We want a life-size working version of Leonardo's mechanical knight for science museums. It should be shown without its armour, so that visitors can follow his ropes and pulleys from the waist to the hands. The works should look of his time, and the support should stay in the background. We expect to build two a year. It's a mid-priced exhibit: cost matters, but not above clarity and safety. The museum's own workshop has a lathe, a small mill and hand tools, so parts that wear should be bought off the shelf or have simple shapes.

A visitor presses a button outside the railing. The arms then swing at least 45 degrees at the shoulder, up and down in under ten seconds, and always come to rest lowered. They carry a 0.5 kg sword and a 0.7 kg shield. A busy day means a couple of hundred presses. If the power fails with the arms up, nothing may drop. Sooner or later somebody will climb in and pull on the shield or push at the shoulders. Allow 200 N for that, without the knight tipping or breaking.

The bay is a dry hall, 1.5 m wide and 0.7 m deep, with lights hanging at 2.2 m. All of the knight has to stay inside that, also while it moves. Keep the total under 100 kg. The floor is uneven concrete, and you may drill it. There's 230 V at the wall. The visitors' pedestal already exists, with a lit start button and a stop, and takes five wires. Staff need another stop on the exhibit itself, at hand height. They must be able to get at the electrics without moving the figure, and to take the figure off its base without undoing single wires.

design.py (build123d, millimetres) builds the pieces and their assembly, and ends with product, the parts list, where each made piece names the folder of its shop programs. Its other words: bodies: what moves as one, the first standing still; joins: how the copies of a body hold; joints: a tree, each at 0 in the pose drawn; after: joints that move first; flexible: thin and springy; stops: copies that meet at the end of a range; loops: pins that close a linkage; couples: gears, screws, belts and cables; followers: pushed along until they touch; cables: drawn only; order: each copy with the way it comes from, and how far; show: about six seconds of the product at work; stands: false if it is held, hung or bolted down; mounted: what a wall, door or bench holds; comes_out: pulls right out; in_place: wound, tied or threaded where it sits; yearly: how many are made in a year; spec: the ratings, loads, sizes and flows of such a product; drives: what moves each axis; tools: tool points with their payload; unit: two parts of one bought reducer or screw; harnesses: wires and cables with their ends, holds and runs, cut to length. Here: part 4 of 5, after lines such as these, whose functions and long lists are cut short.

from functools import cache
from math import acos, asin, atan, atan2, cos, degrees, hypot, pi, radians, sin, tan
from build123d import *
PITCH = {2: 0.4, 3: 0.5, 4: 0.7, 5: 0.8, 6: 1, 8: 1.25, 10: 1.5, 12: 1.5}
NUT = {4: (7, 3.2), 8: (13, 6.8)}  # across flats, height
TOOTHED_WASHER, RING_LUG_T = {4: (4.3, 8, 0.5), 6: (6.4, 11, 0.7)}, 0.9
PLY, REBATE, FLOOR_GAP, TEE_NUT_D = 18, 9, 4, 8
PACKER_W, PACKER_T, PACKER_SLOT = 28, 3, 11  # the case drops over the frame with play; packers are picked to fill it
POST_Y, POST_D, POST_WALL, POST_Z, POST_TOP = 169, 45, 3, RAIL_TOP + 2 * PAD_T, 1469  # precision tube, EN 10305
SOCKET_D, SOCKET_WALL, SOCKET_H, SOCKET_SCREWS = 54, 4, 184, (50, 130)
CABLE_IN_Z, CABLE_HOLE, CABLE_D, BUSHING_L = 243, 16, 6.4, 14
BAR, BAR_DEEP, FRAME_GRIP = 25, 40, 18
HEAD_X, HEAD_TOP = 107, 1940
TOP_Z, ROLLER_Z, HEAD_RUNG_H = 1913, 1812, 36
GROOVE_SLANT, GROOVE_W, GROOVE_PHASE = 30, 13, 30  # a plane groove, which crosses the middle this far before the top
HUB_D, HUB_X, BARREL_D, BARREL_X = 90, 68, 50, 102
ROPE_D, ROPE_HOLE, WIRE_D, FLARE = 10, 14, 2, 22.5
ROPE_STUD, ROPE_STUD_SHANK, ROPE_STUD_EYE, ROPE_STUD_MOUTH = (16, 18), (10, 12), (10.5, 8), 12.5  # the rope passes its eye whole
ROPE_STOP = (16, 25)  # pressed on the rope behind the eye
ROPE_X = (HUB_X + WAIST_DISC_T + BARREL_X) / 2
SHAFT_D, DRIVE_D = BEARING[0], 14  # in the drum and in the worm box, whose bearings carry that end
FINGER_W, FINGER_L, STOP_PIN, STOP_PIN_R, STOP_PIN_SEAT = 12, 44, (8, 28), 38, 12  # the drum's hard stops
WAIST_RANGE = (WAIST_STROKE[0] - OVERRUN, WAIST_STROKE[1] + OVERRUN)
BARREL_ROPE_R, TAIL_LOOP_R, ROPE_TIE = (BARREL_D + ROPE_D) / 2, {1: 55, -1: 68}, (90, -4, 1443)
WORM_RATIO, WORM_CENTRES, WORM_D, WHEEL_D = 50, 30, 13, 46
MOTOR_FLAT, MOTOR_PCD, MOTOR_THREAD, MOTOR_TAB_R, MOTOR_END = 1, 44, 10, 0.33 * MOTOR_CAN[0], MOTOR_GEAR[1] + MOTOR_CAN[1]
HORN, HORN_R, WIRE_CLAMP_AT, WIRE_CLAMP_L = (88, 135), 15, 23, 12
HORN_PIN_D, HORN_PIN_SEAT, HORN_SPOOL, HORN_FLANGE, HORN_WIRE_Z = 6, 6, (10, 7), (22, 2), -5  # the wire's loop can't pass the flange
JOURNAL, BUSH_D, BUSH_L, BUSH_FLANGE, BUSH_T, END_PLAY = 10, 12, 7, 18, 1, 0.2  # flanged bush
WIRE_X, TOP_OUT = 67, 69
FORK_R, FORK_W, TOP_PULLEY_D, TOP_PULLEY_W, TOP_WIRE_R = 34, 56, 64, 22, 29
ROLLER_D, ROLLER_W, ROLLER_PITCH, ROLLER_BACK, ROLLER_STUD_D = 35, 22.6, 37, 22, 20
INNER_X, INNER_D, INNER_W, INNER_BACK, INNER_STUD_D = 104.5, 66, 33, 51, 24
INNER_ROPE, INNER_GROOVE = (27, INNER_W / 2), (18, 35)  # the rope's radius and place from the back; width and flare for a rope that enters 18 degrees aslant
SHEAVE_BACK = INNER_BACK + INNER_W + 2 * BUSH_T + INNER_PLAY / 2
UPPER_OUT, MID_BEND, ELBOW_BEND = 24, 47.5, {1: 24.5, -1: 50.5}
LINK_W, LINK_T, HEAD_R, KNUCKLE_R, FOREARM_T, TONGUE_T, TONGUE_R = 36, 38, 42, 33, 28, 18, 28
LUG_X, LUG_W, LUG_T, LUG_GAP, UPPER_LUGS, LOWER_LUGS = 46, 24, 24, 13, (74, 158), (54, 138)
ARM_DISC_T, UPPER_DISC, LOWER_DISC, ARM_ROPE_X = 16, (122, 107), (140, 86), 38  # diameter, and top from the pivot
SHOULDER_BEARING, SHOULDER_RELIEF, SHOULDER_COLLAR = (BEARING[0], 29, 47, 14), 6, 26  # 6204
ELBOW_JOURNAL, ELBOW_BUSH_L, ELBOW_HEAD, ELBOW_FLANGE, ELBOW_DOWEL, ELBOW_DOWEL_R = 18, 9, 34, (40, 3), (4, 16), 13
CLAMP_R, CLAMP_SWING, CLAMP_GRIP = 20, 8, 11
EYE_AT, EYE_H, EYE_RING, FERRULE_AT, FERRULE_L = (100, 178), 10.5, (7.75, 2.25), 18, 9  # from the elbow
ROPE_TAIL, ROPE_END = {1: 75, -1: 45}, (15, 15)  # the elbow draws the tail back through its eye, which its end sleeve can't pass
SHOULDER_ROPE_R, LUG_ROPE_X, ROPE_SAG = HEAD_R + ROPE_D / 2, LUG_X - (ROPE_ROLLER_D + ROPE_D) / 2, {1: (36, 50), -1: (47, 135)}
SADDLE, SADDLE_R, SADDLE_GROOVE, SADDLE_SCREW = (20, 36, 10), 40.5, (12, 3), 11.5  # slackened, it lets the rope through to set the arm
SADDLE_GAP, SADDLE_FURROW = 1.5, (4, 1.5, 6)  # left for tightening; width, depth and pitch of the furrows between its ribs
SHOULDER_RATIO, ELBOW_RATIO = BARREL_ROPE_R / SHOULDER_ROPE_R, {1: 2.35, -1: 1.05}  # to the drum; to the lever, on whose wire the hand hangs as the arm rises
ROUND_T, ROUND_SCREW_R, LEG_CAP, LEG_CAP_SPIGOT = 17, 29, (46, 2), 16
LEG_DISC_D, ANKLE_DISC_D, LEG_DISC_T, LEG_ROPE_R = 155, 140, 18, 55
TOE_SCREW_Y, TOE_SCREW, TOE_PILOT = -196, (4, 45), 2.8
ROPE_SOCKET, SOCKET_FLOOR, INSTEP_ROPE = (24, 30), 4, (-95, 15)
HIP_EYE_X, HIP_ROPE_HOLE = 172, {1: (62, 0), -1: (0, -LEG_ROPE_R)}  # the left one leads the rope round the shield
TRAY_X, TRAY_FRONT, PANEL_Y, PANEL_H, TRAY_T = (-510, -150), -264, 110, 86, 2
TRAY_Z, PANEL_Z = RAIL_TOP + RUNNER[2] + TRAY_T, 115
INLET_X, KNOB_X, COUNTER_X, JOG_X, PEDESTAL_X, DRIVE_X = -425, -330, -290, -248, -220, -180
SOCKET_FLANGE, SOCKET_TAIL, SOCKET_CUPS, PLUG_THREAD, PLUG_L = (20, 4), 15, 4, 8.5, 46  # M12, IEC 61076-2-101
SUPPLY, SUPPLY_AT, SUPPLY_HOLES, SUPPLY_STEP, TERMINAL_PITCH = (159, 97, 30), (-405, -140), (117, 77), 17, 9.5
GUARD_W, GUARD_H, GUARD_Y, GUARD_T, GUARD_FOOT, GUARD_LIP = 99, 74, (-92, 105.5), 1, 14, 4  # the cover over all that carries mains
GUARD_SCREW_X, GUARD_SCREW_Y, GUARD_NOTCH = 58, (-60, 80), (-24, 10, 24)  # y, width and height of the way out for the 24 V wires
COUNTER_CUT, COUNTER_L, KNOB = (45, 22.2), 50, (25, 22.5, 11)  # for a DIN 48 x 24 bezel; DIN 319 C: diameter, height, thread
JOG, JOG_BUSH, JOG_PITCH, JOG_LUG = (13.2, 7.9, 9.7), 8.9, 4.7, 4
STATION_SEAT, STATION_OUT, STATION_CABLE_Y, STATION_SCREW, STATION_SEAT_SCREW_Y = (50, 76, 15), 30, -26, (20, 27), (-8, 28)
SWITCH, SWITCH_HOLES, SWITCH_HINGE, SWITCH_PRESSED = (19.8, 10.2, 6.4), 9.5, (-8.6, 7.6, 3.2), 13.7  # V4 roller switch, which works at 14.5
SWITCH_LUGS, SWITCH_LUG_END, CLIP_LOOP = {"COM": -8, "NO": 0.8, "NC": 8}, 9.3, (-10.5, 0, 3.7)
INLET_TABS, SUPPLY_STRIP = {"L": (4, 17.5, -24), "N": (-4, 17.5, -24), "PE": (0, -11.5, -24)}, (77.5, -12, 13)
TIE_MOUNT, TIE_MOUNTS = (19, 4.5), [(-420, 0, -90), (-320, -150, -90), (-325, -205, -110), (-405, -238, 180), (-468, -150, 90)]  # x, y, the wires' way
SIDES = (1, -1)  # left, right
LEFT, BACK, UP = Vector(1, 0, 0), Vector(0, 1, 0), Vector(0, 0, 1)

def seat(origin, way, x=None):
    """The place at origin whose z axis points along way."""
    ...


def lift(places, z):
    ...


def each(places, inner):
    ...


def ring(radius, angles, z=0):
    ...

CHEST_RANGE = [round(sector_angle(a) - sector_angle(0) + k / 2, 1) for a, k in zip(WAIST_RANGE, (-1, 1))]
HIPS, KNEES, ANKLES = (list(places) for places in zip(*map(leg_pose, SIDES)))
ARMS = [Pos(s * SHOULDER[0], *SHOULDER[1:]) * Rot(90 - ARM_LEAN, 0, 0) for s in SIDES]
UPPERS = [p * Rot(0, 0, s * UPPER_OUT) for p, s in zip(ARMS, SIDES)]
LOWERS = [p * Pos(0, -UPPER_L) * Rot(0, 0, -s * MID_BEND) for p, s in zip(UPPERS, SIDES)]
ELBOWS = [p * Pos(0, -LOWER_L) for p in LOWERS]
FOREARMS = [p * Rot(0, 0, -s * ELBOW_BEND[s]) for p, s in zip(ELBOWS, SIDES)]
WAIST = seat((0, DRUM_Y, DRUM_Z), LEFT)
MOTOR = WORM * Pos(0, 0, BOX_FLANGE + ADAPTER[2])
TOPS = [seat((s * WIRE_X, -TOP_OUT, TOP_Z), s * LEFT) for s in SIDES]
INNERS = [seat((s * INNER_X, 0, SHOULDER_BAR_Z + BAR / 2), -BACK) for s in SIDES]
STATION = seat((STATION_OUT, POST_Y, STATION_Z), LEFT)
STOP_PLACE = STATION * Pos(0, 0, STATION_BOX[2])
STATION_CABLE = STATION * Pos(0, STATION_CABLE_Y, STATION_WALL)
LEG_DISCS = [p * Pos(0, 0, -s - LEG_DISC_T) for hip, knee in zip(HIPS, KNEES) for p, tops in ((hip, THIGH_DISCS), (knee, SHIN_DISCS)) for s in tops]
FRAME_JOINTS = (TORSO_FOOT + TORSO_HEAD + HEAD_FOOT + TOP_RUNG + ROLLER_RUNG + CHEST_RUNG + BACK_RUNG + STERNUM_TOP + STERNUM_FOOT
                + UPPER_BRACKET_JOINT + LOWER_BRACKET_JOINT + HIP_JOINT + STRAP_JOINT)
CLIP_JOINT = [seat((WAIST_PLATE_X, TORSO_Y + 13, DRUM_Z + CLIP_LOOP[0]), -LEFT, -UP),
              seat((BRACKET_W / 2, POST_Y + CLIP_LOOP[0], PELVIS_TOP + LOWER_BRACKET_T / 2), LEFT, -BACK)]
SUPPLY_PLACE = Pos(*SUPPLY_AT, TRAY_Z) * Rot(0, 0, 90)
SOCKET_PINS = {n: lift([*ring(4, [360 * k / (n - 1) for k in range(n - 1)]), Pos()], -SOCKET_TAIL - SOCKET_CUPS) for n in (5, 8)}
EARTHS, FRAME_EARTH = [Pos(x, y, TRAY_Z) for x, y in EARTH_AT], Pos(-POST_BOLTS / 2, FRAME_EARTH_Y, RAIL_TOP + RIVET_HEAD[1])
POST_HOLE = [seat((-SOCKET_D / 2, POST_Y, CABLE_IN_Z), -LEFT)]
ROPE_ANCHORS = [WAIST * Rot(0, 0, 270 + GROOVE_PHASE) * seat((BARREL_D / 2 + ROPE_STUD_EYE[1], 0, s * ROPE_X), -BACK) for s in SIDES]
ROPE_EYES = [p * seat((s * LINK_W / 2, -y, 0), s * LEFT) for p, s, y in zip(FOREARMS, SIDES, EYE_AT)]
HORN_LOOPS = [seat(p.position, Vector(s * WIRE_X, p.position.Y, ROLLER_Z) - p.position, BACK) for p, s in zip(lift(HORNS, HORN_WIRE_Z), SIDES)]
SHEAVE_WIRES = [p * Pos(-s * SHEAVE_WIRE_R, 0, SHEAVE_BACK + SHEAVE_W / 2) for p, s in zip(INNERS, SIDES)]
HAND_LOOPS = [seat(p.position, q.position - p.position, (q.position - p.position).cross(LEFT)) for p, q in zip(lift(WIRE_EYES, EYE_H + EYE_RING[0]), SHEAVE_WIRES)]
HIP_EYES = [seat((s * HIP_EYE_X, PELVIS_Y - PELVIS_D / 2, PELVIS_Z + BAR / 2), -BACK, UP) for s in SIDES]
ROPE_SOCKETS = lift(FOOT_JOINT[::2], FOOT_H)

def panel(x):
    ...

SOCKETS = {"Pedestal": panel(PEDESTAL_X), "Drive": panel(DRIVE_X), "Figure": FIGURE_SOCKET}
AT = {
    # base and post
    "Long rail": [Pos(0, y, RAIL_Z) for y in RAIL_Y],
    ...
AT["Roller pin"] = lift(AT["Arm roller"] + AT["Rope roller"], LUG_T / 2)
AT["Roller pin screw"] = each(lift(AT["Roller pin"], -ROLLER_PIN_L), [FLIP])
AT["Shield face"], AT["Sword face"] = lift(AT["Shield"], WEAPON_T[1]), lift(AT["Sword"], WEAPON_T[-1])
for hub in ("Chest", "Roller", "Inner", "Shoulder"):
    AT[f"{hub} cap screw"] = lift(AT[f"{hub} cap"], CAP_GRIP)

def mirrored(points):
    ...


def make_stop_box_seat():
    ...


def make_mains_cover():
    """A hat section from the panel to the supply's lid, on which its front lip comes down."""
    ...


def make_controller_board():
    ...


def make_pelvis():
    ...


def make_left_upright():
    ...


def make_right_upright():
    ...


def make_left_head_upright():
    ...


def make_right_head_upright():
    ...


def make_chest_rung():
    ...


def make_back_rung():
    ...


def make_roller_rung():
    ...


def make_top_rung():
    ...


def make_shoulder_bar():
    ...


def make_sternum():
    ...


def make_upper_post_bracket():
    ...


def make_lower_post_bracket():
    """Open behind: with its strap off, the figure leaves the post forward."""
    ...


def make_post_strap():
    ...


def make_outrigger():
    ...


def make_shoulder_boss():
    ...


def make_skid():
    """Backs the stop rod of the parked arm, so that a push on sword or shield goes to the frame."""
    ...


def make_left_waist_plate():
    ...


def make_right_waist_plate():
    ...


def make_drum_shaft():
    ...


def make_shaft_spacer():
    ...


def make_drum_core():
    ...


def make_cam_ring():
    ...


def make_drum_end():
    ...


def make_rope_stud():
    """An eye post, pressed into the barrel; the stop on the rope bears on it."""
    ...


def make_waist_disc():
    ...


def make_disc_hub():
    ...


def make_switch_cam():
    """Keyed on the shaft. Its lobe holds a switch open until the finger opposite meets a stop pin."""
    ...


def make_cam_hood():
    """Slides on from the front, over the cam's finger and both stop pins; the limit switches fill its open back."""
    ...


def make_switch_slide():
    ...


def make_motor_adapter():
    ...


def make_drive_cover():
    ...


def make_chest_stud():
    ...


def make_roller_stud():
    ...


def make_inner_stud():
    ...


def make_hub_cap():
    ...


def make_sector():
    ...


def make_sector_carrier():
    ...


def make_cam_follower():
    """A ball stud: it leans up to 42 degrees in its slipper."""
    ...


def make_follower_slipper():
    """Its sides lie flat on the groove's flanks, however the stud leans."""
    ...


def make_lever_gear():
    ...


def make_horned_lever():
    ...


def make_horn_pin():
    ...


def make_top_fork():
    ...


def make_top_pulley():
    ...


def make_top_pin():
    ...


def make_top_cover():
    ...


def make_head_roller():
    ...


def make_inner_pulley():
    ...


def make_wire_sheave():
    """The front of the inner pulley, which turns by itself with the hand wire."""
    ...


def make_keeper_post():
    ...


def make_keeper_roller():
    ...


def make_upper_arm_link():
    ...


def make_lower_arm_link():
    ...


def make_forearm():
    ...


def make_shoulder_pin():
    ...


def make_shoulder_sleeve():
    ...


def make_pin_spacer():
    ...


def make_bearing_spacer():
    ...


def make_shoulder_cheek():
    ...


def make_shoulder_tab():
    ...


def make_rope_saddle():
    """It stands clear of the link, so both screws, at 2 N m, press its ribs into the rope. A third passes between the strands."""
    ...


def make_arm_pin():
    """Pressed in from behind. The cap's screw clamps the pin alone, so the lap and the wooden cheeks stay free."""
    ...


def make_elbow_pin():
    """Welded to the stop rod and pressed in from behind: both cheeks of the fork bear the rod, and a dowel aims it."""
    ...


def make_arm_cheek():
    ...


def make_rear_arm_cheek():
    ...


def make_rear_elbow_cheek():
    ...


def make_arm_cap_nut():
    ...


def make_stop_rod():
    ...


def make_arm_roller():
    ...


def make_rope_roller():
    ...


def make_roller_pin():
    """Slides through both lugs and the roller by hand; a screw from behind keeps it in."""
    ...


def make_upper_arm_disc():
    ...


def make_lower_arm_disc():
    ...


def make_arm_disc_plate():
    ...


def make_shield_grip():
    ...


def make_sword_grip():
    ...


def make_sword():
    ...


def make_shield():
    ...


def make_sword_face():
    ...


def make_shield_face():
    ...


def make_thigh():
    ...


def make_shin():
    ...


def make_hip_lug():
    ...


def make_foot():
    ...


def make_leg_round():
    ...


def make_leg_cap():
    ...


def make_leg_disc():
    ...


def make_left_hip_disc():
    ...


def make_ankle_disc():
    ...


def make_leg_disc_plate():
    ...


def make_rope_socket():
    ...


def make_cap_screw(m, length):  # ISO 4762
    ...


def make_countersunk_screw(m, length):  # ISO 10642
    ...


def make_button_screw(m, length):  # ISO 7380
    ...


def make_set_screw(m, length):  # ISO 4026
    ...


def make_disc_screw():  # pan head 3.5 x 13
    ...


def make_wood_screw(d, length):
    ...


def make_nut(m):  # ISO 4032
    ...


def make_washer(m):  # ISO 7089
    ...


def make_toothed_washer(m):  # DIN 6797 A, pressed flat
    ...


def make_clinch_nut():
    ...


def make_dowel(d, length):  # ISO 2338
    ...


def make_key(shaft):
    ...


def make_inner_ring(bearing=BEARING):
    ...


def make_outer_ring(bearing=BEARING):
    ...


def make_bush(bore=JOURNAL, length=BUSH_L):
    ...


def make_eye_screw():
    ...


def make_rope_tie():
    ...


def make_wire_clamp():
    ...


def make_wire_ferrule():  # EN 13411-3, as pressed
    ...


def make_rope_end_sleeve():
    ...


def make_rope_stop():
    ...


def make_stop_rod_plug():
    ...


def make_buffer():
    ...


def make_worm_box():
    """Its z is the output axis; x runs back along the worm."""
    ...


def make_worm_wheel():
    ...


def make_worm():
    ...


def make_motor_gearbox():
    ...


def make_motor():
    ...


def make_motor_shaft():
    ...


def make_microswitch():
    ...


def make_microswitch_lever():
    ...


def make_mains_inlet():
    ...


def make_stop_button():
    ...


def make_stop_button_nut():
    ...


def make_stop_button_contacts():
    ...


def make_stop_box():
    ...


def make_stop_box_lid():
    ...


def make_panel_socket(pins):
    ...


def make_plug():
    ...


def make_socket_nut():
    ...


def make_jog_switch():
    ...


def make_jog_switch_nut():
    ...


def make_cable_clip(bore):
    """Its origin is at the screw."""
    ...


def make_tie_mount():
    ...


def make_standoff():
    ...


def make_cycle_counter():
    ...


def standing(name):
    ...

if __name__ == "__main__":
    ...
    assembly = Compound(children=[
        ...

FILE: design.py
        *[place * make_button_screw(3, 4) for place in standing("Supply screw")],  # Supply screw
        *[place * make_standoff() for place in standing("Standoff")],  # Standoff
        *[place * make_controller_board() for place in standing("Controller board")],  # Controller board
        *[place * make_button_screw(3, 6) for place in standing("Board screw")],  # Board screw
        *[place * make_cycle_counter() for place in standing("Cycle counter")],  # Cycle counter
        *[place * make_jog_switch() for place in standing("Jog switch")],  # Jog switch
        *[place * make_jog_switch_nut() for place in standing("Jog switch nut")],  # Jog switch nut
        *[place * make_mains_cover() for place in standing("Mains cover")],  # Mains cover
        *[place * make_button_screw(3, 6) for place in standing("Mains cover screw")],  # Mains cover screw
        *[place * make_clinch_nut() for place in standing("Clinch nut")],  # Clinch nut
        *[place * make_button_screw(4, 16) for place in standing("Earth stud")],  # Earth stud
        *[place * make_toothed_washer(4) for place in standing("Earth washer")],  # Earth washer
        *[place * make_nut(4) for place in standing("Earth nut")],  # Earth nut
        *[place * make_toothed_washer(6) for place in standing("Frame earth washer")],  # Frame earth washer
        *[place * make_button_screw(6, 16) for place in standing("Frame earth screw")],  # Frame earth screw
        *[place * make_mains_inlet() for place in standing("Mains inlet")],  # Mains inlet
        *[place * make_stop_button() for place in standing("Stop button")],  # Stop button
        *[place * make_stop_button_nut() for place in standing("Stop button nut")],  # Stop button nut
        *[place * make_stop_button_contacts() for place in standing("Stop button contacts")],  # Stop button contacts
        *[place * make_stop_box_seat() for place in standing("Stop box seat")],  # Stop box seat
        *[place * make_countersunk_screw(4, 12) for place in standing("Seat screw")],  # Seat screw
        *[place * make_stop_box() for place in standing("Stop box")],  # Stop box
        *[place * make_button_screw(4, 10) for place in standing("Stop box screw")],  # Stop box screw
        *[place * make_stop_box_lid() for place in standing("Stop box lid")],  # Stop box lid
        *[place * make_cap_screw(3, 30) for place in standing("Lid screw")],  # Lid screw
        *[place * make_panel_socket(5) for place in standing("Pedestal socket")],  # Pedestal socket
        *[place * make_panel_socket(8) for place in standing("Drive socket")],  # Drive socket
        *[place * make_panel_socket(5) for place in standing("Figure socket")],  # Figure socket
        *[place * make_socket_nut() for place in standing("Socket nut")],  # Socket nut
        *[place * make_plug() for place in standing("Pedestal plug")],  # Pedestal plug
        *[place * make_plug() for place in standing("Drive plug")],  # Drive plug
        *[place * make_plug() for place in standing("Figure plug")],  # Figure plug
        *[place * make_microswitch() for place in standing("Microswitch")],  # Microswitch
        *[place * make_microswitch_lever() for place in standing("Microswitch lever")],  # Microswitch lever
        *[place * make_cap_screw(2, 10) for place in standing("Switch screw")],  # Switch screw
        *[place * make_switch_slide() for place in standing("Switch slide")],  # Switch slide
        *[place * make_button_screw(4, 10) for place in standing("Slide screw")],  # Slide screw
        *[place * make_cap_screw(2, 8) for place in standing("Hatch switch screw")],  # Hatch switch screw
        *[place * make_cable_clip(4) for place in standing("Cable clip")],  # Cable clip
        *[place * make_cable_clip(5) for place in standing("Post clip")],  # Post clip
        *[place * make_tie_mount() for place in standing("Tie mount")],  # Tie mount
        *[place * make_button_screw(4, 8) for place in standing("Clip screw")],  # Clip screw
        *[place * make_pelvis() for place in standing("Pelvis")],  # Pelvis
        *[place * make_left_upright() for place in standing("Left upright")],  # Left upright
        *[place * make_right_upright() for place in standing("Right upright")],  # Right upright
        *[place * make_chest_rung() for place in standing("Chest rung")],  # Chest rung
        *[place * make_back_rung() for place in standing("Back rung")],  # Back rung
        *[place * make_shoulder_bar() for place in standing("Shoulder bar")],  # Shoulder bar
        *[place * make_sternum() for place in standing("Sternum")],  # Sternum
        *[place * make_left_head_upright() for place in standing("Left head upright")],  # Left head upright
        *[place * make_right_head_upright() for place in standing("Right head upright")],  # Right head upright
        *[place * make_roller_rung() for place in standing("Roller rung")],  # Roller rung
        *[place * make_top_rung() for place in standing("Top rung")],  # Top rung
        *[place * make_upper_post_bracket() for place in standing("Upper post bracket")],  # Upper post bracket
        *[place * make_lower_post_bracket() for place in standing("Lower post bracket")],  # Lower post bracket
        *[place * make_post_strap() for place in standing("Post strap")],  # Post strap
        *[place * make_cap_screw(6, 30) for place in standing("Frame screw")],  # Frame screw
        *[place * make_outrigger() for place in standing("Outrigger")],  # Outrigger
        *[place * make_cap_screw(6, 60) for place in standing("Outrigger screw")],  # Outrigger screw
        *[place * make_shoulder_boss() for place in standing("Shoulder boss")],  # Shoulder boss
        *[place * make_cap_screw(6, 25) for place in standing("Boss screw")],  # Boss screw
        *[place * make_skid() for place in standing("Skid")],  # Skid
        *[place * make_cap_screw(6, 30) for place in standing("Skid screw")],  # Skid screw
        *[place * make_buffer() for place in standing("Buffer")],  # Buffer
        *[place * make_left_waist_plate() for place in standing("Left waist plate")],  # Left waist plate
        *[place * make_right_waist_plate() for place in standing("Right waist plate")],  # Right waist plate
        *[place * make_cap_screw(8, 30) for place in standing("Waist plate screw")],  # Waist plate screw
        *[place * make_outer_ring() for place in standing("Shaft bearing outer ring")],  # Shaft bearing outer ring
        *[place * make_inner_ring() for place in standing("Shaft bearing inner ring")],  # Shaft bearing inner ring
        *[place * make_drum_shaft() for place in standing("Drum shaft")],  # Drum shaft
        *[place * make_key(SHAFT_D) for place in standing("Key")],  # Key
        *[place * make_key(DRIVE_D) for place in standing("Drive key")],  # Drive key
        *[place * make_shaft_spacer() for place in standing("Shaft spacer")],  # Shaft spacer
        *[place * make_drum_core() for place in standing("Drum core")],  # Drum core
        *[place * make_cam_ring() for place in standing("Cam ring")],  # Cam ring
        *[place * make_drum_end() for place in standing("Drum end")],  # Drum end
        *[place * make_countersunk_screw(5, 12) for place in standing("Ring screw")],  # Ring screw
        *[place * make_waist_disc() for place in standing("Waist disc")],  # Waist disc
        *[place * make_countersunk_screw(5, 30) for place in standing("Waist disc screw")],  # Waist disc screw
        *[place * make_rope_stud() for place in standing("Barrel rope stud")],  # Barrel rope stud
        *[place * make_rope_stop() for place in standing("Rope stop")],  # Rope stop
        *[place * make_disc_hub() for place in standing("Disc hub")],  # Disc hub
        *[place * make_switch_cam() for place in standing("Switch cam")],  # Switch cam
        *[place * make_set_screw(5, 8) for place in standing("Cam set screw")],  # Cam set screw
        *[place * make_dowel(*STOP_PIN) for place in standing("Stop pin")],  # Stop pin
        *[place * make_cam_hood() for place in standing("Cam hood")],  # Cam hood

        *[place * make_countersunk_screw(4, 30) for place in standing("Hood screw")],  # Hood screw
        *[place * make_worm_box() for place in standing("Worm box")],  # Worm box
        *[place * make_worm_wheel() for place in standing("Worm wheel")],  # Worm wheel
        *[place * make_worm() for place in standing("Worm")],  # Worm
        *[place * make_cap_screw(6, 20) for place in standing("Worm box screw")],  # Worm box screw
        *[place * make_motor_adapter() for place in standing("Motor adapter")],  # Motor adapter
        *[place * make_cap_screw(5, 12) for place in standing("Adapter screw")],  # Adapter screw
        *[place * make_motor_gearbox() for place in standing("Motor gearbox")],  # Motor gearbox
        *[place * make_motor() for place in standing("Motor")],  # Motor
        *[place * make_motor_shaft() for place in standing("Motor shaft")],  # Motor shaft
        *[place * make_drive_cover() for place in standing("Drive cover")],  # Drive cover
        *[place * make_button_screw(4, 8) for place in standing("Cover screw")],  # Cover screw
        *[place * make_chest_stud() for place in standing("Chest stud")],  # Chest stud
        *[place * make_sector_carrier() for place in standing("Sector carrier")],  # Sector carrier
        *[place * make_sector() for place in standing("Sector")],  # Sector
        *[place * make_countersunk_screw(4, 16) for place in standing("Sector screw")],  # Sector screw
        *[place * make_cam_follower() for place in standing("Cam follower")],  # Cam follower
        *[place * make_follower_slipper() for place in standing("Follower slipper")],  # Follower slipper
        *[place * make_lever_gear() for place in standing("Lever gear")],  # Lever gear
        *[place * make_horned_lever() for place in standing("Horned lever")],  # Horned lever
        *[place * make_countersunk_screw(4, 16) for place in standing("Lever screw")],  # Lever screw
        *[place * make_horn_pin() for place in standing("Horn pin")],  # Horn pin
        *[place * make_bush() for place in standing("Chest bush")],  # Chest bush
        *[place * make_hub_cap() for place in standing("Chest cap")],  # Chest cap
        *[place * make_top_fork() for place in standing("Top fork")],  # Top fork
        *[place * make_cap_screw(6, 30) for place in standing("Fork screw")],  # Fork screw
        *[place * make_top_pulley() for place in standing("Top pulley")],  # Top pulley
        *[place * make_bush() for place in standing("Top bush")],  # Top bush
        *[place * make_top_pin() for place in standing("Top pin")],  # Top pin
        *[place * make_top_cover() for place in standing("Top cover")],  # Top cover
        *[place * make_countersunk_screw(3, 10) for place in standing("Top cover screw")],  # Top cover screw
        *[place * make_roller_stud() for place in standing("Roller stud")],  # Roller stud
        *[place * make_head_roller() for place in standing("Head roller")],  # Head roller
        *[place * make_hub_cap() for place in standing("Roller cap")],  # Roller cap
        *[place * make_inner_stud() for place in standing("Inner stud")],  # Inner stud
        *[place * make_cap_screw(6, 30) for place in standing("Inner stud screw")],  # Inner stud screw
        *[place * make_inner_pulley() for place in standing("Inner pulley")],  # Inner pulley
        *[place * make_bush() for place in standing("Inner bush")],  # Inner bush
        *[place * make_wire_sheave() for place in standing("Wire sheave")],  # Wire sheave
        *[place * make_bush() for place in standing("Sheave bush")],  # Sheave bush
        *[place * make_keeper_post() for place in standing("Keeper post")],  # Keeper post
        *[place * make_cap_screw(5, 30) for place in standing("Keeper post screw")],  # Keeper post screw
        *[place * make_keeper_roller() for place in standing("Keeper roller")],  # Keeper roller
        *[place * make_washer(3) for place in standing("Keeper washer")],  # Keeper washer
        *[place * make_button_screw(3, 6) for place in standing("Keeper screw")],  # Keeper screw
        *[place * make_hub_cap() for place in standing("Inner cap")],  # Inner cap
        *[place * make_shoulder_pin() for place in standing("Shoulder pin")],  # Shoulder pin
        *[place * make_outer_ring(SHOULDER_BEARING) for place in standing("Shoulder bearing outer ring")],  # Shoulder bearing outer ring
        *[place * make_inner_ring(SHOULDER_BEARING) for place in standing("Shoulder bearing inner ring")],  # Shoulder bearing inner ring
        *[place * make_shoulder_sleeve() for place in standing("Shoulder sleeve")],  # Shoulder sleeve
        *[place * make_pin_spacer() for place in standing("Pin spacer")],  # Pin spacer
        *[place * make_bearing_spacer() for place in standing("Bearing spacer")],  # Bearing spacer
        *[place * make_hub_cap() for place in standing("Shoulder cap")],  # Shoulder cap
        *[place * make_upper_arm_link() for place in standing("Upper arm link")],  # Upper arm link
        *[place * make_shoulder_cheek() for place in standing("Shoulder cheek")],  # Shoulder cheek
        *[place * make_dowel(6, 50) for place in standing("Cheek dowel")],  # Cheek dowel
        *[place * make_shoulder_tab() for place in standing("Shoulder tab")],  # Shoulder tab
        *[place * make_wood_screw(3, 16) for place in standing("Tab screw")],  # Tab screw
        *[place * make_rope_saddle() for place in standing("Rope saddle")],  # Rope saddle
        *[place * make_countersunk_screw(5, 20) for place in standing("Shoulder rope screw")],  # Shoulder rope screw
        *[place * make_countersunk_screw(3, 20) for place in standing("Rope lock screw")],  # Rope lock screw
        *[place * make_countersunk_screw(3, 8) for place in standing("Link screw")],  # Link screw
        *[place * make_lower_arm_link() for place in standing("Lower arm link")],  # Lower arm link
        *[place * make_washer(6) for place in standing("Mid clamp washer")],  # Mid clamp washer
        *[place * make_cap_screw(6, 25) for place in standing("Mid clamp screw")],  # Mid clamp screw
        *[place * make_arm_pin() for place in standing("Arm pin")],  # Arm pin
        *[place * make_elbow_pin() for place in standing("Elbow pin")],  # Elbow pin
        *[place * make_dowel(*ELBOW_DOWEL) for place in standing("Elbow dowel")],  # Elbow dowel
        *[place * make_arm_cheek() for place in standing("Arm cheek")],  # Arm cheek
        *[place * make_rear_arm_cheek() for place in standing("Rear arm cheek")],  # Rear arm cheek
        *[place * make_rear_elbow_cheek() for place in standing("Rear elbow cheek")],  # Rear elbow cheek
        *[place * make_hub_cap() for place in standing("Arm cap")],  # Arm cap
        *[place * make_arm_cap_nut() for place in standing("Arm cap nut")],  # Arm cap nut
        *[place * make_stop_rod() for place in standing("Stop rod")],  # Stop rod
        *[place * make_stop_rod_plug() for place in standing("Stop rod plug")],  # Stop rod plug
        *[place * make_arm_roller() for place in standing("Arm roller")],  # Arm roller
        *[place * make_rope_roller() for place in standing("Rope roller")],  # Rope roller
        *[place * make_upper_arm_disc() for place in standing("Upper arm disc")],  # Upper arm disc
        *[place * make_lower_arm_disc() for place in standing("Lower arm disc")],  # Lower arm disc
        *[place * make_arm_disc_plate() for place in standing("Arm disc plate")],  # Arm disc plate
        *[place * make_disc_screw() for place in standing("Arm disc screw")],  # Arm disc screw
        *[place * make_forearm() for place in standing("Forearm")],  # Forearm
        *[place * make_bush(ELBOW_JOURNAL, ELBOW_BUSH_L) for place in standing("Elbow bush")],  # Elbow bush
        *[place * make_eye_screw() for place in standing("Eye screw")],  # Eye screw
        *[place * make_shield_grip() for place in standing("Shield grip")],  # Shield grip
        *[place * make_sword_grip() for place in standing("Sword grip")],  # Sword grip
        *[place * make_cap_screw(6, 30) for place in standing("Grip screw")],  # Grip screw
        *[place * make_shield() for place in standing("Shield")],  # Shield
        *[place * make_sword() for place in standing("Sword")],  # Sword
        *[place * make_countersunk_screw(4, 12) for place in standing("Weapon screw")],  # Weapon screw
        *[place * make_shield_face() for place in standing("Shield face")],  # Shield face
        *[place * make_sword_face() for place in standing("Sword face")],  # Sword face
        *[place * make_dowel(4, 12) for place in standing("Grip dowel")],  # Grip dowel
        *[place * make_rope_tie() for place in standing("Rope tie")],  # Rope tie
        *[place * make_rope_end_sleeve() for place in standing("Rope end sleeve")],  # Rope end sleeve
        *[place * make_wire_clamp() for place in standing("Wire clamp")],  # Wire clamp
        *[place * make_wire_ferrule() for place in standing("Wire ferrule")],  # Wire ferrule
        *[place * make_hip_lug() for place in standing("Hip lug")],  # Hip lug
        *[place * make_thigh() for place in standing("Thigh")],  # Thigh
        *[place * make_shin() for place in standing("Shin")],  # Shin
        *[place * make_foot() for place in standing("Foot")],  # Foot
        *[place * make_dowel(12, 40) for place in standing("Leg pin")],  # Leg pin
        *[place * make_leg_round() for place in standing("Leg round")],  # Leg round
        *[place * make_leg_cap() for place in standing("Leg cap")],  # Leg cap
        *[place * make_countersunk_screw(3, 25) for place in standing("Round screw")],  # Round screw
        *[place * make_left_hip_disc() for place in standing("Left hip disc")],  # Left hip disc
        *[place * make_leg_disc() for place in standing("Leg disc")],  # Leg disc
        *[place * make_ankle_disc() for place in standing("Ankle disc")],  # Ankle disc
        *[place * make_leg_disc_plate() for place in standing("Leg disc plate")],  # Leg disc plate
        *[place * make_disc_screw() for place in standing("Leg disc screw")],  # Leg disc screw
        *[place * make_rope_socket() for place in standing("Rope socket")],  # Rope socket
        *[place * make_eye_screw() for place in standing("Hip eye screw")],  # Hip eye screw
        *[place * make_rope_end_sleeve() for place in standing("Hip rope sleeve")],  # Hip rope sleeve
        *[place * make_set_screw(5, 12) for place in standing("Rope set screw")],  # Rope set screw
        *[place * make_cap_screw(6, 55) for place in standing("Socket bolt")],  # Socket bolt
        *[place * make_cap_screw(6, 40) for place in standing("Foot bolt")],  # Foot bolt
        *[place * make_wood_screw(*TOE_SCREW) for place in standing("Toe screw")],  # Toe screw
        *[place * make_roller_pin() for place in standing("Roller pin")],  # Roller pin
        *[place * make_button_screw(4, 8) for place in standing("Roller pin screw")],  # Roller pin screw
        *[place * make_cap_screw(5, 45) for place in standing("Chest cap screw")],  # Chest cap screw
        *[place * make_cap_screw(5, 60) for place in standing("Roller cap screw")],  # Roller cap screw
        *[place * make_cap_screw(5, 12) for place in standing("Inner cap screw")],  # Inner cap screw
        *[place * make_cap_screw(5, 12) for place in standing("Shoulder cap screw")],  # Shoulder cap screw
        *[place * make_cap_screw(5, 80) for place in standing("Arm cap screw")],  # Arm cap screw
        *[place * make_cap_screw(5, 12) for place in standing("Elbow cap screw")],  # Elbow cap screw
    ])

# ---------------------------------------------------------------- product

BLACK_ALLOY = "aluminium 6061-T6", "#1e1e23 anodised aluminium"
SLATE_ALLOY = "aluminium 6061-T6", "#46444c anodised aluminium"
GREY_ALLOY = "aluminium 6061-T6", "#75727c anodised aluminium"
CLEAR_ALLOY = "aluminium 6061-T6", "#ddd5d6 anodised aluminium"
TINTED_ALLOY = "aluminium 6061-T6", "#d8bcb0 anodised aluminium"
PAINTED_PLATE = "aluminium 7075-T6", "#b2b0a6 paint"
PAINTED_SHEET = "aluminium 5052-H32", "#b2b0a6 paint"
BLACK_STEEL = "mild steel S235", "black paint"
GREY_STEEL = "mild steel S235", "#8c8890 paint"
STRONG_STEEL = "structural steel S355", "black paint"
BLACK_SHEET = "steel DC01", "black paint"
ZINC_SHEET = "galvanised steel DX51D", "zinc steel"
SHAFT_STEEL = "alloy steel 42CrMo4", "blackened steel"  # bar bought quenched and tempered to 30 HRC
BRIGHT_STEEL = "alloy steel 42CrMo4", "zinc steel"
SPRING_STRIP = "stainless spring steel 301", "stainless steel"
STAINLESS = "stainless steel 304", "stainless steel"
WOOD = "teak", "teak"
PLYWOOD = "plywood", "teak"  # veneered
WHITE_ACETAL = "acetal (POM)", "white plastic"
BLACK_ACETAL = "acetal (POM)", "black plastic"
LAMINATE = "FR4", "green"

WORM_BOX = f"worm gearbox size 30, {WORM_RATIO}:1, single start, self-locking, hollow shaft {DRIVE_D}, 22 N m"  # its input is ordered to suit the motor
GEAR_MOTOR = "planetary gear motor 56 mm, 24 V, 230 rpm, 1.6 N m"
MICROSWITCH = "roller lever limit switch, V4 size, changeover, 5 A"
STOP_BUTTON = "mushroom emergency stop switch for a 22 mm hole, latching, one break contact 24 V 3 A"
STOP_BOX = "control station box 68 x 106 x 53 for one 22 mm button, M16 knock-outs"
JOG_SWITCH = "miniature toggle switch, (on)-off-(on), M6 bush with nut, 28 V 3 A"


def made(folder, stock):
    return {"folder": folder, "material": stock[0], "finish": stock[1]}


def standard(name, finish="blackened steel"):
    return {"bought": name, "finish": finish}


def unit(name, material, finish, grams, threads=()):
    return {"bought": name, "material": material, "finish": finish, "grams": grams, "threads": list(threads)}


def threads(places, d, depth, male=False, pitch=None):
    return [{"male": male, "d": d, "pitch": pitch or PITCH[d], "from": p.position, "to": q.position} for p, q in zip(places, lift(places, -depth))]


BUSH = unit("flanged plain bush 10 x 12 x 7, flange 18, plastic", "filled pa6 with solid lubricant", "dark grey plastic", 0.56)
EYE_SCREW = unit("collared eye screw M4 x 10, stainless", "stainless steel 304", "stainless steel", 6, threads([Pos()], 4, 10, True))
ROPE_SLEEVE = unit("pressed end sleeve for 10 mm rope, aluminium", "aluminium", "aluminium", 4)
SOCKET_THREADS = threads([Pos()], 16, SOCKET_TAIL, True, 1.5) + threads([Pos(0, 0, SOCKET_FLANGE[1])], 12, PLUG_THREAD + 0.5, pitch=1)
M12 = {"Pedestal": "5 pins, A-coded, 4 A", "Drive": "8 pins, A-coded, 2 A", "Figure": "5 pins, B-coded, 4 A"}

HAND = {1: "left", -1: "right"}
ALL, ODD, EVEN = slice(None), slice(0, None, 2), slice(1, None, 2)


def numbered(name, only):
    pairs = [(f"{name}-{n}", place) for n, place in enumerate(AT[name], 1)]
    return [pair for pair in pairs if only(pair[1].position)] if callable(only) else pairs[only]


def copies(*names, only=ALL):
    """The copies of the named pieces: all, a slice of them, or those whose place passes a test."""
    return [copy for name in names for copy, _ in numbered(name, only)]


def zone(side, low=0, high=HEAD_TOP):
    return lambda p: p.X * side > 0 and low < p.Z < high


def put(name, travel, way=1, only=ALL):
    """Steps that bring copies in from a direction, or along their own z axes: 1 from above, -1 from below."""
    steps = {}
    for copy, place in numbered(name, only):
        direction = way if isinstance(way, Vector) else place.z_axis.direction * way
        steps.setdefault(tuple(round(c, 4) for c in direction), {"put": [], "from": direction, "travel": travel})["put"].append(copy)
    return list(steps.values())


def screws(joint):
    """The steps that close one screwed joint of the frame."""
    start = FRAME_JOINTS.index(joint[0])
    return put("Frame screw", 45, only=slice(start, start + len(joint)))


def together(names, travel, way, only=ALL):
    return [{"put": copies(*names, only=only), "from": way, "travel": travel}]


def group(name, first, steps, *path):
    """A sub-assembly, built aside on its first copies; the path leads from its place outward."""
    return [{"group": name, "steps": [{"put": first}, *steps]}, {"put": [f"@{name}"], "path": list(path)}]


def joined(how, *pairs, every=False):
    """Joins each copy of a piece to the nearest copy of its partner, or to every one."""
    joins = []
    for name, partner in pairs:
        for copy, place in numbered(name, ALL):
            others = sorted(numbered(partner, ALL), key=lambda other: (other[1].position - place.position).length)
            joins += [[copy, other, how] for other, _ in (others if every else others[:1])]
    return joins


def hinge(name, parent, child, place, sense=1, **more):
    return {"name": name, "type": "hinge", "on": parent, "moves": child, "at": place.position, "axis": place.z_axis.direction * sense, **more}


MID_LEVEL, ELBOW_LEVEL = LOWERS[0].position.Z + 20, ELBOWS[0].position.Z + 20
ARM_FITTINGS = "Arm roller", "Rope roller", "Roller pin", "Roller pin screw", "Arm disc plate", "Arm disc screw", "Link screw"
SHAFT_RINGS, SHOULDER_RINGS = ([f"{at} bearing {which} ring" for which in ("outer", "inner")] for at in ("Shaft", "Shoulder"))
SWITCH_PARTS = "Microswitch", "Microswitch lever"
HATCH_SCREWS, HATCH_UNDO = ("rear hatch screw", "front hatch screw"), 360 * (PLY + 2) / PITCH[6]


def side_bodies(side):
    hand, here = HAND[side], zone(side)
    return {
        f"{hand} upper arm": copies("Upper arm link", "Shoulder bearing outer ring", "Bearing spacer", "Shoulder cheek", "Cheek dowel", "Shoulder tab",
                                    "Tab screw", "Rope saddle", "Shoulder rope screw", "Rope lock screw", "Upper arm disc", *ARM_FITTINGS, only=zone(side, MID_LEVEL)),
        f"{hand} lower arm": copies("Lower arm link", "Mid clamp washer", "Mid clamp screw", "Arm pin", "Arm cheek", "Rear arm cheek", "Arm cap",
                                    "Arm cap screw", "Arm cap nut", "Elbow pin", "Elbow dowel", "Rear elbow cheek", "Elbow cap screw",
                                    "Stop rod", "Stop rod plug", "Lower arm disc", *ARM_FITTINGS, only=zone(side, 0, MID_LEVEL)),
        f"{hand} forearm": copies("Forearm", "Elbow bush", "Eye screw", "Grip screw", "Grip dowel", "Weapon screw", "Wire ferrule", "Rope end sleeve",
                                  "Shield grip", "Shield", "Shield face", "Sword grip", "Sword", "Sword face", only=here),
        f"{hand} inner pulley": copies("Inner pulley", "Inner bush", only=here),
        f"{hand} wire sheave": copies("Wire sheave", "Sheave bush", only=here),
        f"{hand} top pulley": copies("Top pulley", "Top bush", only=here),
    }


def side_joints(side):
    hand, i = HAND[side], SIDES.index(side)
    return [
        hinge(f"{hand} shoulder", "frame", f"{hand} upper arm", ARMS[i], side, range=[a * SHOULDER_RATIO for a in WAIST_RANGE]),
        hinge(f"{hand} mid-arm", f"{hand} upper arm", f"{hand} lower arm", LOWERS[i], side, range=[-CLAMP_SWING, CLAMP_SWING],
              holds_by=[f"Mid clamp washer-{i + 1}", f"Upper arm link-{i + 1}"]),
        hinge(f"{hand} elbow", f"{hand} lower arm", f"{hand} forearm", ELBOWS[i], -side, range=[a * ELBOW_RATIO[side] for a in CHEST_RANGE]),
        hinge(f"{hand} inner idler", "frame", f"{hand} inner pulley", INNERS[i] * Pos(0, 0, INNER_BACK), side),
        hinge(f"{hand} wire idler", "frame", f"{hand} wire sheave", INNERS[i] * Pos(0, 0, SHEAVE_BACK), side),
        hinge(f"{hand} top idler", "frame", f"{hand} top pulley", TOPS[i]),
    ]


def side_couples(side):
    hand = HAND[side]
    return [
        {"follows": f"{hand} shoulder", "drive": "waist", "ratio": SHOULDER_RATIO, "cable": True},
        {"follows": f"{hand} elbow", "drive": "chest lever", "ratio": ELBOW_RATIO[side], "cable": True},
    ]


def via(body, place, x=0, y=0, z=0, way=None):
    """A rope's point on a body, given in the coordinates of a place."""
    point = (place * Pos(x, y, z)).position
    return [body, point, (place * Pos(x, y, z) * Pos(way)).position - point] if way else [body, point]


def wrap(body, place, radius, angles, sense):
    """A rope's points round a wheel, counterclockwise if sense is 1."""
    return [via(body, p, way=(0, sense, 0)) for p in each([place], ring(radius, angles))]


def rope(*through):
    return {"d": ROPE_D, "finish": "white polyester rope", "through": list(through)}


def bight(body, place, radius, reach, grip):
    """A wire's loop round a bar on the x axis, from its cut end out of the grip that closes it."""
    leg = [(WIRE_D / 2, reach + grip / 2), (WIRE_D / 2, reach - grip / 2), (radius, 0)]
    return [*[via(body, place, 0, y, z, way=(0, 0, -1)) for y, z in leg], via(body, place, 0, 0, -radius, way=(0, -1, 0)),
            *[via(body, place, 0, y, z, way=(0, 0, 1)) for y, z in mirrored(leg)]]


def side_ropes(side):
    hand, i = HAND[side], SIDES.index(side)
    upper, lower, fore = f"{hand} upper arm", f"{hand} lower arm", f"{hand} forearm"
    barrel, tie, down = WAIST * Pos(0, 0, side * ROPE_X), AT["Rope tie"][i], (0, -1, 0)
    anchor, anchor_r, inner_rope = 270 + GROOVE_PHASE, BARREL_D / 2 + ROPE_STUD_EYE[1], INNERS[i] * Pos(0, 0, INNER_BACK + INNER_ROPE[1])

    def outward(*angles):
        return [90 - side * a for a in angles]

    saddle = wrap(upper, UPPERS[i], SADDLE_R + (SADDLE_GAP + SADDLE_GROOVE[1]) / 2, outward(90), -side)
    lift_rope = rope(
        *wrap("drum", barrel, anchor_r, (anchor,), 1), *wrap("drum", barrel, BARREL_ROPE_R, (anchor + 30,), 1),
        *wrap("frame", barrel, BARREL_ROPE_R, (355, 372), 1),
        via("frame", tie, ROPE_D / 2, way=(0, 0, 1)), *wrap("frame", inner_rope, INNER_ROPE[0], outward(-95, -50, -5), -side),
        *wrap(upper, UPPERS[i], SHOULDER_ROPE_R, outward(68), -side), *saddle,
    )
    tail = rope(
        *[via("drum", ROPE_ANCHORS[i], z=z, way=(0, 0, 1)) for z in (0, ROPE_STUD[0] / 2 + ROPE_STOP[1])],
        *wrap("frame", barrel, TAIL_LOOP_R[side], (170, 150), -1),
        via("frame", tie, -ROPE_D / 2, way=(0, 0, 1)),
    )
    loose_end = rope(tail["through"][-1], via("frame", tie, -ROPE_D / 2 - 3, -24, 40))
    arm_rope = rope(
        *saddle,
        *[via(upper, UPPERS[i], side * x, -y, way=down) for x, y in ((LUG_ROPE_X, UPPER_LUGS[0]), (ARM_ROPE_X, UPPER_DISC[1] + 9), (LUG_ROPE_X, UPPER_LUGS[1]))],
        *wrap(lower, LOWERS[i], KNUCKLE_R + 6, outward(85 - MID_BEND, 95), -side),
        *[via(lower, LOWERS[i], side * x, -y, way=down) for x, y in ((LUG_ROPE_X, LOWER_LUGS[0]), (ARM_ROPE_X, LOWER_DISC[1] + 9), (LUG_ROPE_X, LOWER_LUGS[1]))],
        *wrap(lower, ELBOWS[i], KNUCKLE_R + 6, outward(90), -side), *wrap(fore, FOREARMS[i], KNUCKLE_R + 6, outward(90), -side),
        via(fore, FOREARMS[i], side * ROPE_SAG[side][0], -ROPE_SAG[side][1]),
        *[via(fore, ROPE_EYES[i], -x, 0, EYE_H, way=(-1, 0, 0)) for x in (0, ROPE_TAIL[side])],
    )
    hand_wire = {"d": WIRE_D, "finish": "stainless steel wire rope", "through": [
        *bight("lever", HORN_LOOPS[i], (HORN_SPOOL[0] + WIRE_D) / 2, WIRE_CLAMP_AT, WIRE_CLAMP_L),
        via("frame", Pos(side * WIRE_X, -ROLLER_BACK - END_PLAY - ROLLER_W / 2, ROLLER_Z)),
        *wrap("frame", seat(TOPS[i].position, LEFT), TOP_WIRE_R, (0, 60, 120, 180), 1),
        via("frame", SHEAVE_WIRES[i]),
        *[[body, point, -way] for body, point, way in reversed(bight(fore, HAND_LOOPS[i], EYE_RING[1] + WIRE_D / 2, FERRULE_AT, FERRULE_L))],
    ]}
    discs = LEG_DISCS[5 * i:5 * i + 5]
    holes = [HIP_ROPE_HOLE[side]] + 4 * [(0, -LEG_ROPE_R)]
    run = [via("frame", disc, *hole, LEG_DISC_T / 2, way=(0, 0, -1)) for disc, hole in zip(discs, holes)]
    past_hip = [via("frame", HIP_EYES[i], -BAR, -ROUND_T - ROPE_D, EYE_H)] if side > 0 else []
    leg_rope = rope(
        *[via("frame", HIP_EYES[i], x, 0, EYE_H, way=(-1, 0, 0)) for x in (EYE_RING[1] + ROPE_END[1], 0)],
        *past_hip, *run[:2], via("frame", KNEES[i], 0, -LEG_ROPE_R), *run[2:],
        via("frame", ANKLES[i], 0, *INSTEP_ROPE), via("frame", ROPE_SOCKETS[i], 0, 0, ROPE_SOCKET[1], way=(0, 0, -1)),
        via("frame", ROPE_SOCKETS[i], 0, 0, 11, way=(0, 0, -1)),
    )
    return [lift_rope, tail, loose_end, arm_rope, hand_wire, leg_rope]


def terminal(copy, by, place, out, **pins):
    """Wire ends on a bought unit; the pins and the way out are in the coordinates of its place."""
    spots = {pin: (place * Pos(p)).position for pin, p in pins.items()}
    return {"on": copy, "by": by, "at": sum(spots.values(), Vector()) / len(spots), "out": (place * Pos(out)).position - place.position, "pins": spots}


def supply_end(**screws):
    x, y, z = SUPPLY_STRIP
    return terminal("Power supply-1", "ferrule", SUPPLY_PLACE, LEFT, **{pin: (x, y + (4 - n) * TERMINAL_PITCH, z) for pin, n in screws.items()})


def switch_end(n, contact):
    lugs = {pin: (SWITCH_LUGS[pin], -SWITCH_LUG_END, SWITCH[2] / 2) for pin in ("COM", contact)}
    return terminal(f"Microswitch-{n}", "solder", AT["Microswitch"][n - 1], -BACK, **lugs)


def earth_end(n, layer, out):
    height = TOOTHED_WASHER[4][2] + NUT[4][1] + layer * RING_LUG_T
    return {"on": f"Earth stud-{n}", "by": "ring M4", "at": EARTHS[n - 1].position + UP * height, "out": out, "row": UP}


def socket_end(name, pins):
    return terminal(f"{name} socket-1", "solder", SOCKETS[name], -UP, **{str(n): p.position for n, p in enumerate(SOCKET_PINS[pins], 1)})


def plug_end(name, pins):
    place = AT[f"{name} plug"][0] * Pos(0, 0, PLUG_L)
    return {"on": f"{name} socket-1", "drawn": f"{name} plug-1", "by": f"M12 {pins}", "at": place.position, "out": place.z_axis.direction}


def plug(reference):
    return {"board": "Controller board-1", "ref": reference}


def tied(n):
    place = AT["Tie mount"][n - 1]
    return {"tie": f"Tie mount-{n}", "at": place.position + UP * (TIE_MOUNT[1] + 2.5), "along": place.x_axis.direction}


def held(copy, place):
    return {"by": copy, "at": place.position, "along": place.z_axis.direction}


PEDESTAL_CORES = [("STOP", "brown", 0.06), ("HALT", "white", 0.04), ("LAMP_LOW", "grey", 0.02), ("START_IN", "black", 0.005), ("GND", "blue", 0.005)]
POST_CORES = [("MOTOR_A", "white", 1.4), ("MOTOR_B", "brown", 1.4), ("DOWN_IN", "green", 0.005), ("GND", "yellow", 0.01), ("UP_IN", "grey", 0.005),
              ("AUX", "pink", 0.06), ("STOP", "blue", 0.06)]


def cores(nets):
    return [[net, str(n), str(n), colour, amps] for n, (net, colour, amps) in enumerate(nets, 1)]


def wires(nets, starts, stops, size):
    return [[net, a, b, f"{size} {colour}", amps] for (net, colour, amps), a, b in zip(nets, starts, stops)]


def pins(end, names):
    return [f"{end}.{name}" for name in names]


def tray_harnesses():
    inlet, wired = panel(INLET_X), "Board screw-8"
    jog = {str(n): ((n - 2) * JOG_PITCH, 0, -TRAY_T - JOG[2] - JOG_LUG) for n in (1, 2, 3)}
    return [
        {"name": "Mains", "after": wired,
         "ends": {"inlet": terminal("Mains inlet-1", "spade 4.8", inlet, -UP, L=INLET_TABS["L"], N=INLET_TABS["N"]), "supply": supply_end(L=1, N=2)},
         "holds": {"tie": tied(1)},
         "runs": [{"via": ["inlet", 110, "tie", 60, "supply"], "cover": "sleeve"}],
         "wires": [["L", "inlet.L", "supply.L", "0.75 mm2 brown", 0.8], ["N", "inlet.N", "supply.N", "0.75 mm2 blue", 0.8]]},
        {"name": "Earth", "after": "Earth nut-1",
         "ends": {"inlet": terminal("Mains inlet-1", "spade 4.8", inlet, -UP, PE=INLET_TABS["PE"]), "stud": earth_end(1, 0, LEFT)},
         "runs": [["inlet", 90, "stud"]],
         "wires": [["PE", "inlet.PE", "stud.1", "0.75 mm2 green-yellow"]]},
        {"name": "Supply earth", "after": "Earth nut-1",
         "ends": {"stud": earth_end(1, 1, -BACK), "supply": supply_end(PE=3)},
         "runs": [["stud", 90, "supply"]],
         "wires": [["PE", "stud.1", "supply.PE", "0.75 mm2 green-yellow"]]},
        {"name": "Frame earth", "after": "Earth nut-3",
         "ends": {"stud": earth_end(2, 0, BACK),
                  "frame": {"on": "Frame earth screw-1", "by": "ring M6", "at": FRAME_EARTH.position, "out": -LEFT, "row": UP, "after": "Frame earth screw-1"}},
         "runs": [["stud", 310, Vector(-135, -130, TRAY_Z + 8), "frame"]],
         "wires": [["PE", "stud.1", "frame.1", "0.75 mm2 green-yellow"]]},
        {"name": "24 V", "after": wired,
         "ends": {"supply": supply_end(minus=5, plus=6), "board": plug("J1")},
         "runs": [{"via": ["supply", 95, Vector(SUPPLY_AT[0] + GUARD_W / 2, GUARD_NOTCH[0], TRAY_Z + SUPPLY_STRIP[2]), "board"], "cover": "sleeve"}],
         "wires": [["VIN", "supply.plus", "board.1", "0.75 mm2 red", 1.6], ["GND", "supply.minus", "board.2", "0.75 mm2 black", 1.6]]},
        {"name": "Hatch switch", "after": wired,
         "ends": {"board": plug("J7"), "hatch": switch_end(3, "NO")},
         "holds": {"first": tied(2), "second": tied(3), "third": tied(4), "fourth": tied(5)},
         "runs": [{"via": ["board", 95, "first", 58, "second", 95, "third", 140, "fourth", 80, "hatch"], "cover": "twisted"}],
         "wires": [["HALT", "board.1", "hatch.COM", "AWG24 orange", 0.04], ["COIL", "board.2", "hatch.NO", "AWG24 violet", 0.04]]},
        {"name": "Counter", "after": wired,
         "ends": {"board": plug("J6"), "counter": terminal("Cycle counter-1", "lead", panel(COUNTER_X), -UP, a=(2, 0, -COUNTER_L), b=(-2, 0, -COUNTER_L))},
         "runs": [["board", 100, "counter"]],
         "wires": [["AUX", "board.1", "counter.a", "AWG24 red", 0.06], ["COUNT_LOW", "board.2", "counter.b", "AWG24 black", 0.06]]},
        {"name": "Jog switch", "after": wired,
         "ends": {"board": plug("J5"), "jog": terminal("Jog switch-1", "solder", panel(JOG_X), -UP, **jog)},
         "runs": [["board", 130, "jog"]],
         "wires": wires([("MOSI", "green", 0.001), ("GND", "black", 0.001), ("SCK", "grey", 0.001)], pins("board", "123"), pins("jog", "321"), "AWG24")},
        {"name": "Pedestal", "after": wired,
         "ends": {"board": plug("J4"), "socket": socket_end("Pedestal", 5)},
         "runs": [["board", 130, "socket"]],
         "wires": wires(PEDESTAL_CORES, pins("board", "12356"), pins("socket", "12345"), "AWG24")},
        {"name": "Drive", "after": wired,
         "ends": {"bridge": plug("J2"), "board": plug("J3"), "socket": socket_end("Drive", 8)},
         "holds": {"fork": {"at": (panel(DRIVE_X) * Pos(0, 0, -55)).position, "along": -BACK}},
         "runs": [["socket", 37, "fork"], ["fork", 75, "bridge"], ["fork", 100, "board"]],
         "wires": wires(POST_CORES, pins("bridge", "12") + pins("board", "12345"), pins("socket", "1234567"), "AWG22")},
    ]

def outer_harnesses():
    """The figure unplugs at the stop box and the post at the tray; the post's cable is drawn in while its top is open."""
    def in_box(*point):
        return (STATION * Pos(point)).position

    waist_clip, post_clip = (p * Pos(CLIP_LOOP) for p in CLIP_JOINT)
    past_post = [Vector(point) for point in ((26, 126, 1288), (-30, 122, 1310), (-72, 160, 1323), (-84, 215, 1325), (-110, 250, 1325))]  # in front of it
    to_gland = [Vector(point) for point in ((-160, 205, 117), (-120, 220, 125), (-88, 198, 160), (-80, 175, 215))]
    up_post = [Vector(x, POST_Y, z) for x, z in ((-15, CABLE_IN_Z), (10, CABLE_IN_Z + 40), (-10, STATION_CABLE.position.Z - 40), (15, STATION_CABLE.position.Z))]
    return [
        {"name": "Post", "after": "Drive plug-1",
         "ends": {"plug": plug_end("Drive", 8), "jacket": {"by": "strip", "at": in_box(0, STATION_CABLE_Y, 6), "along": LEFT}, "socket": socket_end("Figure", 5),
                  "stop": terminal("Stop button contacts-1", "ferrule", STOP_PLACE, LEFT, a=(4.85, 12, -40), b=(4.85, -12, -40))},
         "holds": {"gland": held("Post gland-1", POST_HOLE[0] * Pos(0, 0, 7))},
         "runs": [["plug", 280, *to_gland, "gland", 910, *up_post, "jacket"], ["jacket", 80, in_box(-18, 0, 18), "socket"], ["jacket", 70, "stop"]],
         "cables": [{"kind": "7x0.34 cable", "d": CABLE_D, "from": "plug", "to": "jacket", "cores": cores(POST_CORES)}],
         "wires": wires(POST_CORES, pins("jacket", "1234567"), pins("socket", "12345") + pins("stop", "ab"), "0.34 mm2")},
        {"name": "Figure", "after": "Figure plug-1",
         "ends": {"plug": plug_end("Figure", 5), "down": switch_end(1, "NC"), "up": switch_end(2, "NC"),
                  "motor": terminal("Motor-1", "spade 4.8", MOTOR, UP, a=(0, MOTOR_TAB_R, MOTOR_END), b=(0, -MOTOR_TAB_R, MOTOR_END))},
         "holds": {"post": held("Post clip-1", seat(post_clip.position, UP)), "fork": {"at": post_clip.position + UP * 25, "along": UP},
                   "waist": held("Cable clip-1", seat(waist_clip.position, -BACK)), "split": {"at": waist_clip.position - BACK * 9, "along": -BACK}},
         "runs": [{"via": ["plug", 32, "post", 25, "fork"], "cover": "sleeve"},
                  {"via": ["fork", 360, *past_post, "motor"], "cover": "sleeve"},
                  {"via": ["fork", 220, "waist", 9, "split"], "cover": "sleeve"}, ["split", 52, "down"], ["split", 52, "up"]],
         "wires": [*wires(POST_CORES, pins("plug", "12345"), ["motor.a", "motor.b", "down.NC", "down.COM", "up.NC"], "0.34 mm2"),
                   ["GND", "down.COM", "up.COM", "0.34 mm2 yellow", 0.005]]},
        {"name": "Pedestal lead", "after": "Pedestal plug-1",
         "ends": {"plug": plug_end("Pedestal", 5), "hall": {"by": "open", "at": Vector(PEDESTAL_X - 150, 240, 3), "out": LEFT}},
         "runs": [["plug", 250, "hall"]],
         "cables": [{"kind": "5x0.25 cable", "d": 5.2, "from": "plug", "to": "hall", "cores": cores(PEDESTAL_CORES)}]},
    ]


def base_steps():
    tray = [
        *put("Clinch nut", 10), *put("Mains inlet", 50), *put("Cycle counter", 60), *put("Tray knob", 20), *put("Knob screw", 20),
        *put("Jog switch", 30, -1), *put("Jog switch nut", 25), *put("Pedestal socket", 30), *put("Drive socket", 30), *put("Socket nut", 25, only=slice(2)),
        *together(SWITCH_PARTS, 20, UP, slice(2, 3)), *put("Hatch switch screw", 20), *put("Power supply", 60), *put("Supply screw", 20),
        *put("Tie mount", 20), *put("Earth stud", 20), *put("Earth washer", 20, only=ODD), *put("Earth nut", 20, only=ODD),
        *put("Earth washer", 20, only=EVEN), *put("Earth nut", 20, only=EVEN),
        *put("Board screw", 20, only=slice(4)), *put("Standoff", 20), *put("Controller board", 60), *put("Board screw", 30, only=slice(4, 8)),
        *put("Mains cover", 90), *put("Mains cover screw", 20),
    ]
    return [
        {"put": ["Long rail-1"]}, *put("End rail", 50), *put("Cross rail", 50), *put("Long rail", 50, BACK, EVEN), *put("Stub rail", 50),
        *put("Post pad", 30), *put("Tray runner", 20), *put("Leveller pad", 12, -1), *put("Anchor tab", 12, -1), *put("Rivet nut", 25), *put("Leveller", 40, -1),
        *group("post foot", ["Post foot-1"], [*put("Post socket", 30), *put("Socket boss", 15)], UP * 30), *put("Post washer", 30), *put("Post bolt", 40),
        *group("tray", ["Tray-1"], tray, BACK * 400), *put("Tray screw", 40), *put("Frame earth washer", 20), *put("Frame earth screw", 30),
        *put("Packer", 10, only=slice(2)),
        *group("plinth", ["Deck-1"], [
            *put("Tee nut", 20), *put("Left wall", 30), *put("Right wall", 30), *put("Front wall", 30), *put("Back wall", 30),
        ], LEFT * PACKER_T / 2, UP * 300),
        *[{"put": [copy], "path": [BACK * -k * 54, LEFT * -30]} for copy, k in zip(copies("Packer", only=slice(2, 4)), SIDES)],
        *put("Packer", 30, only=slice(4, 6)), *put("Case screw", 40, only=slice(4)),
        *put("Post", SOCKET_H + 20), *put("Post set screw", 20, only=slice(2)), *put("Post gland", 20),
        *put("Stop box seat", 20), *put("Seat screw", 20),
        *group("stop box", ["Stop box-1"], [*put("Figure socket", 30), *put("Socket nut", 25, only=slice(2, 3))], LEFT * 20),
        *put("Stop box screw", 40), *put("Cable bushing", 40), *put("Drive plug", 20),
        *group("stop button", ["Stop box lid-1"], [*put("Stop button", 30), *put("Stop button nut", 30, -1), *put("Stop button contacts", 30, -1)], LEFT * 45),
        *put("Lid screw", 40),
    ]


def leg_steps(side):
    i, steps = SIDES.index(side), []
    for n, bar in enumerate(("Thigh", "Shin", "Foot")):
        discs = []
        for k in (range(2), range(2, 5), ())[n]:
            place = LEG_DISCS[5 * i + k]
            level = zone(side, place.position.Z - 30, place.position.Z + 30)
            for name in ("Left hip disc", "Leg disc", "Ankle disc"):
                discs += put(name, 120, -place.y_axis.direction, level)
            discs += put("Leg disc plate", 110, place.y_axis.direction, level) + put("Leg disc screw", 20, only=level)
        way = -AT[bar][i].z_axis.direction
        steps += group(f"{HAND[side]} {bar.lower()}", [f"{bar}-{i + 1}"], discs, way * 90) if discs else put(bar, 90, -1, zone(side))
        steps += put("Leg pin", 50, side, slice(3 * i + n, 3 * i + n + 1))
    return steps
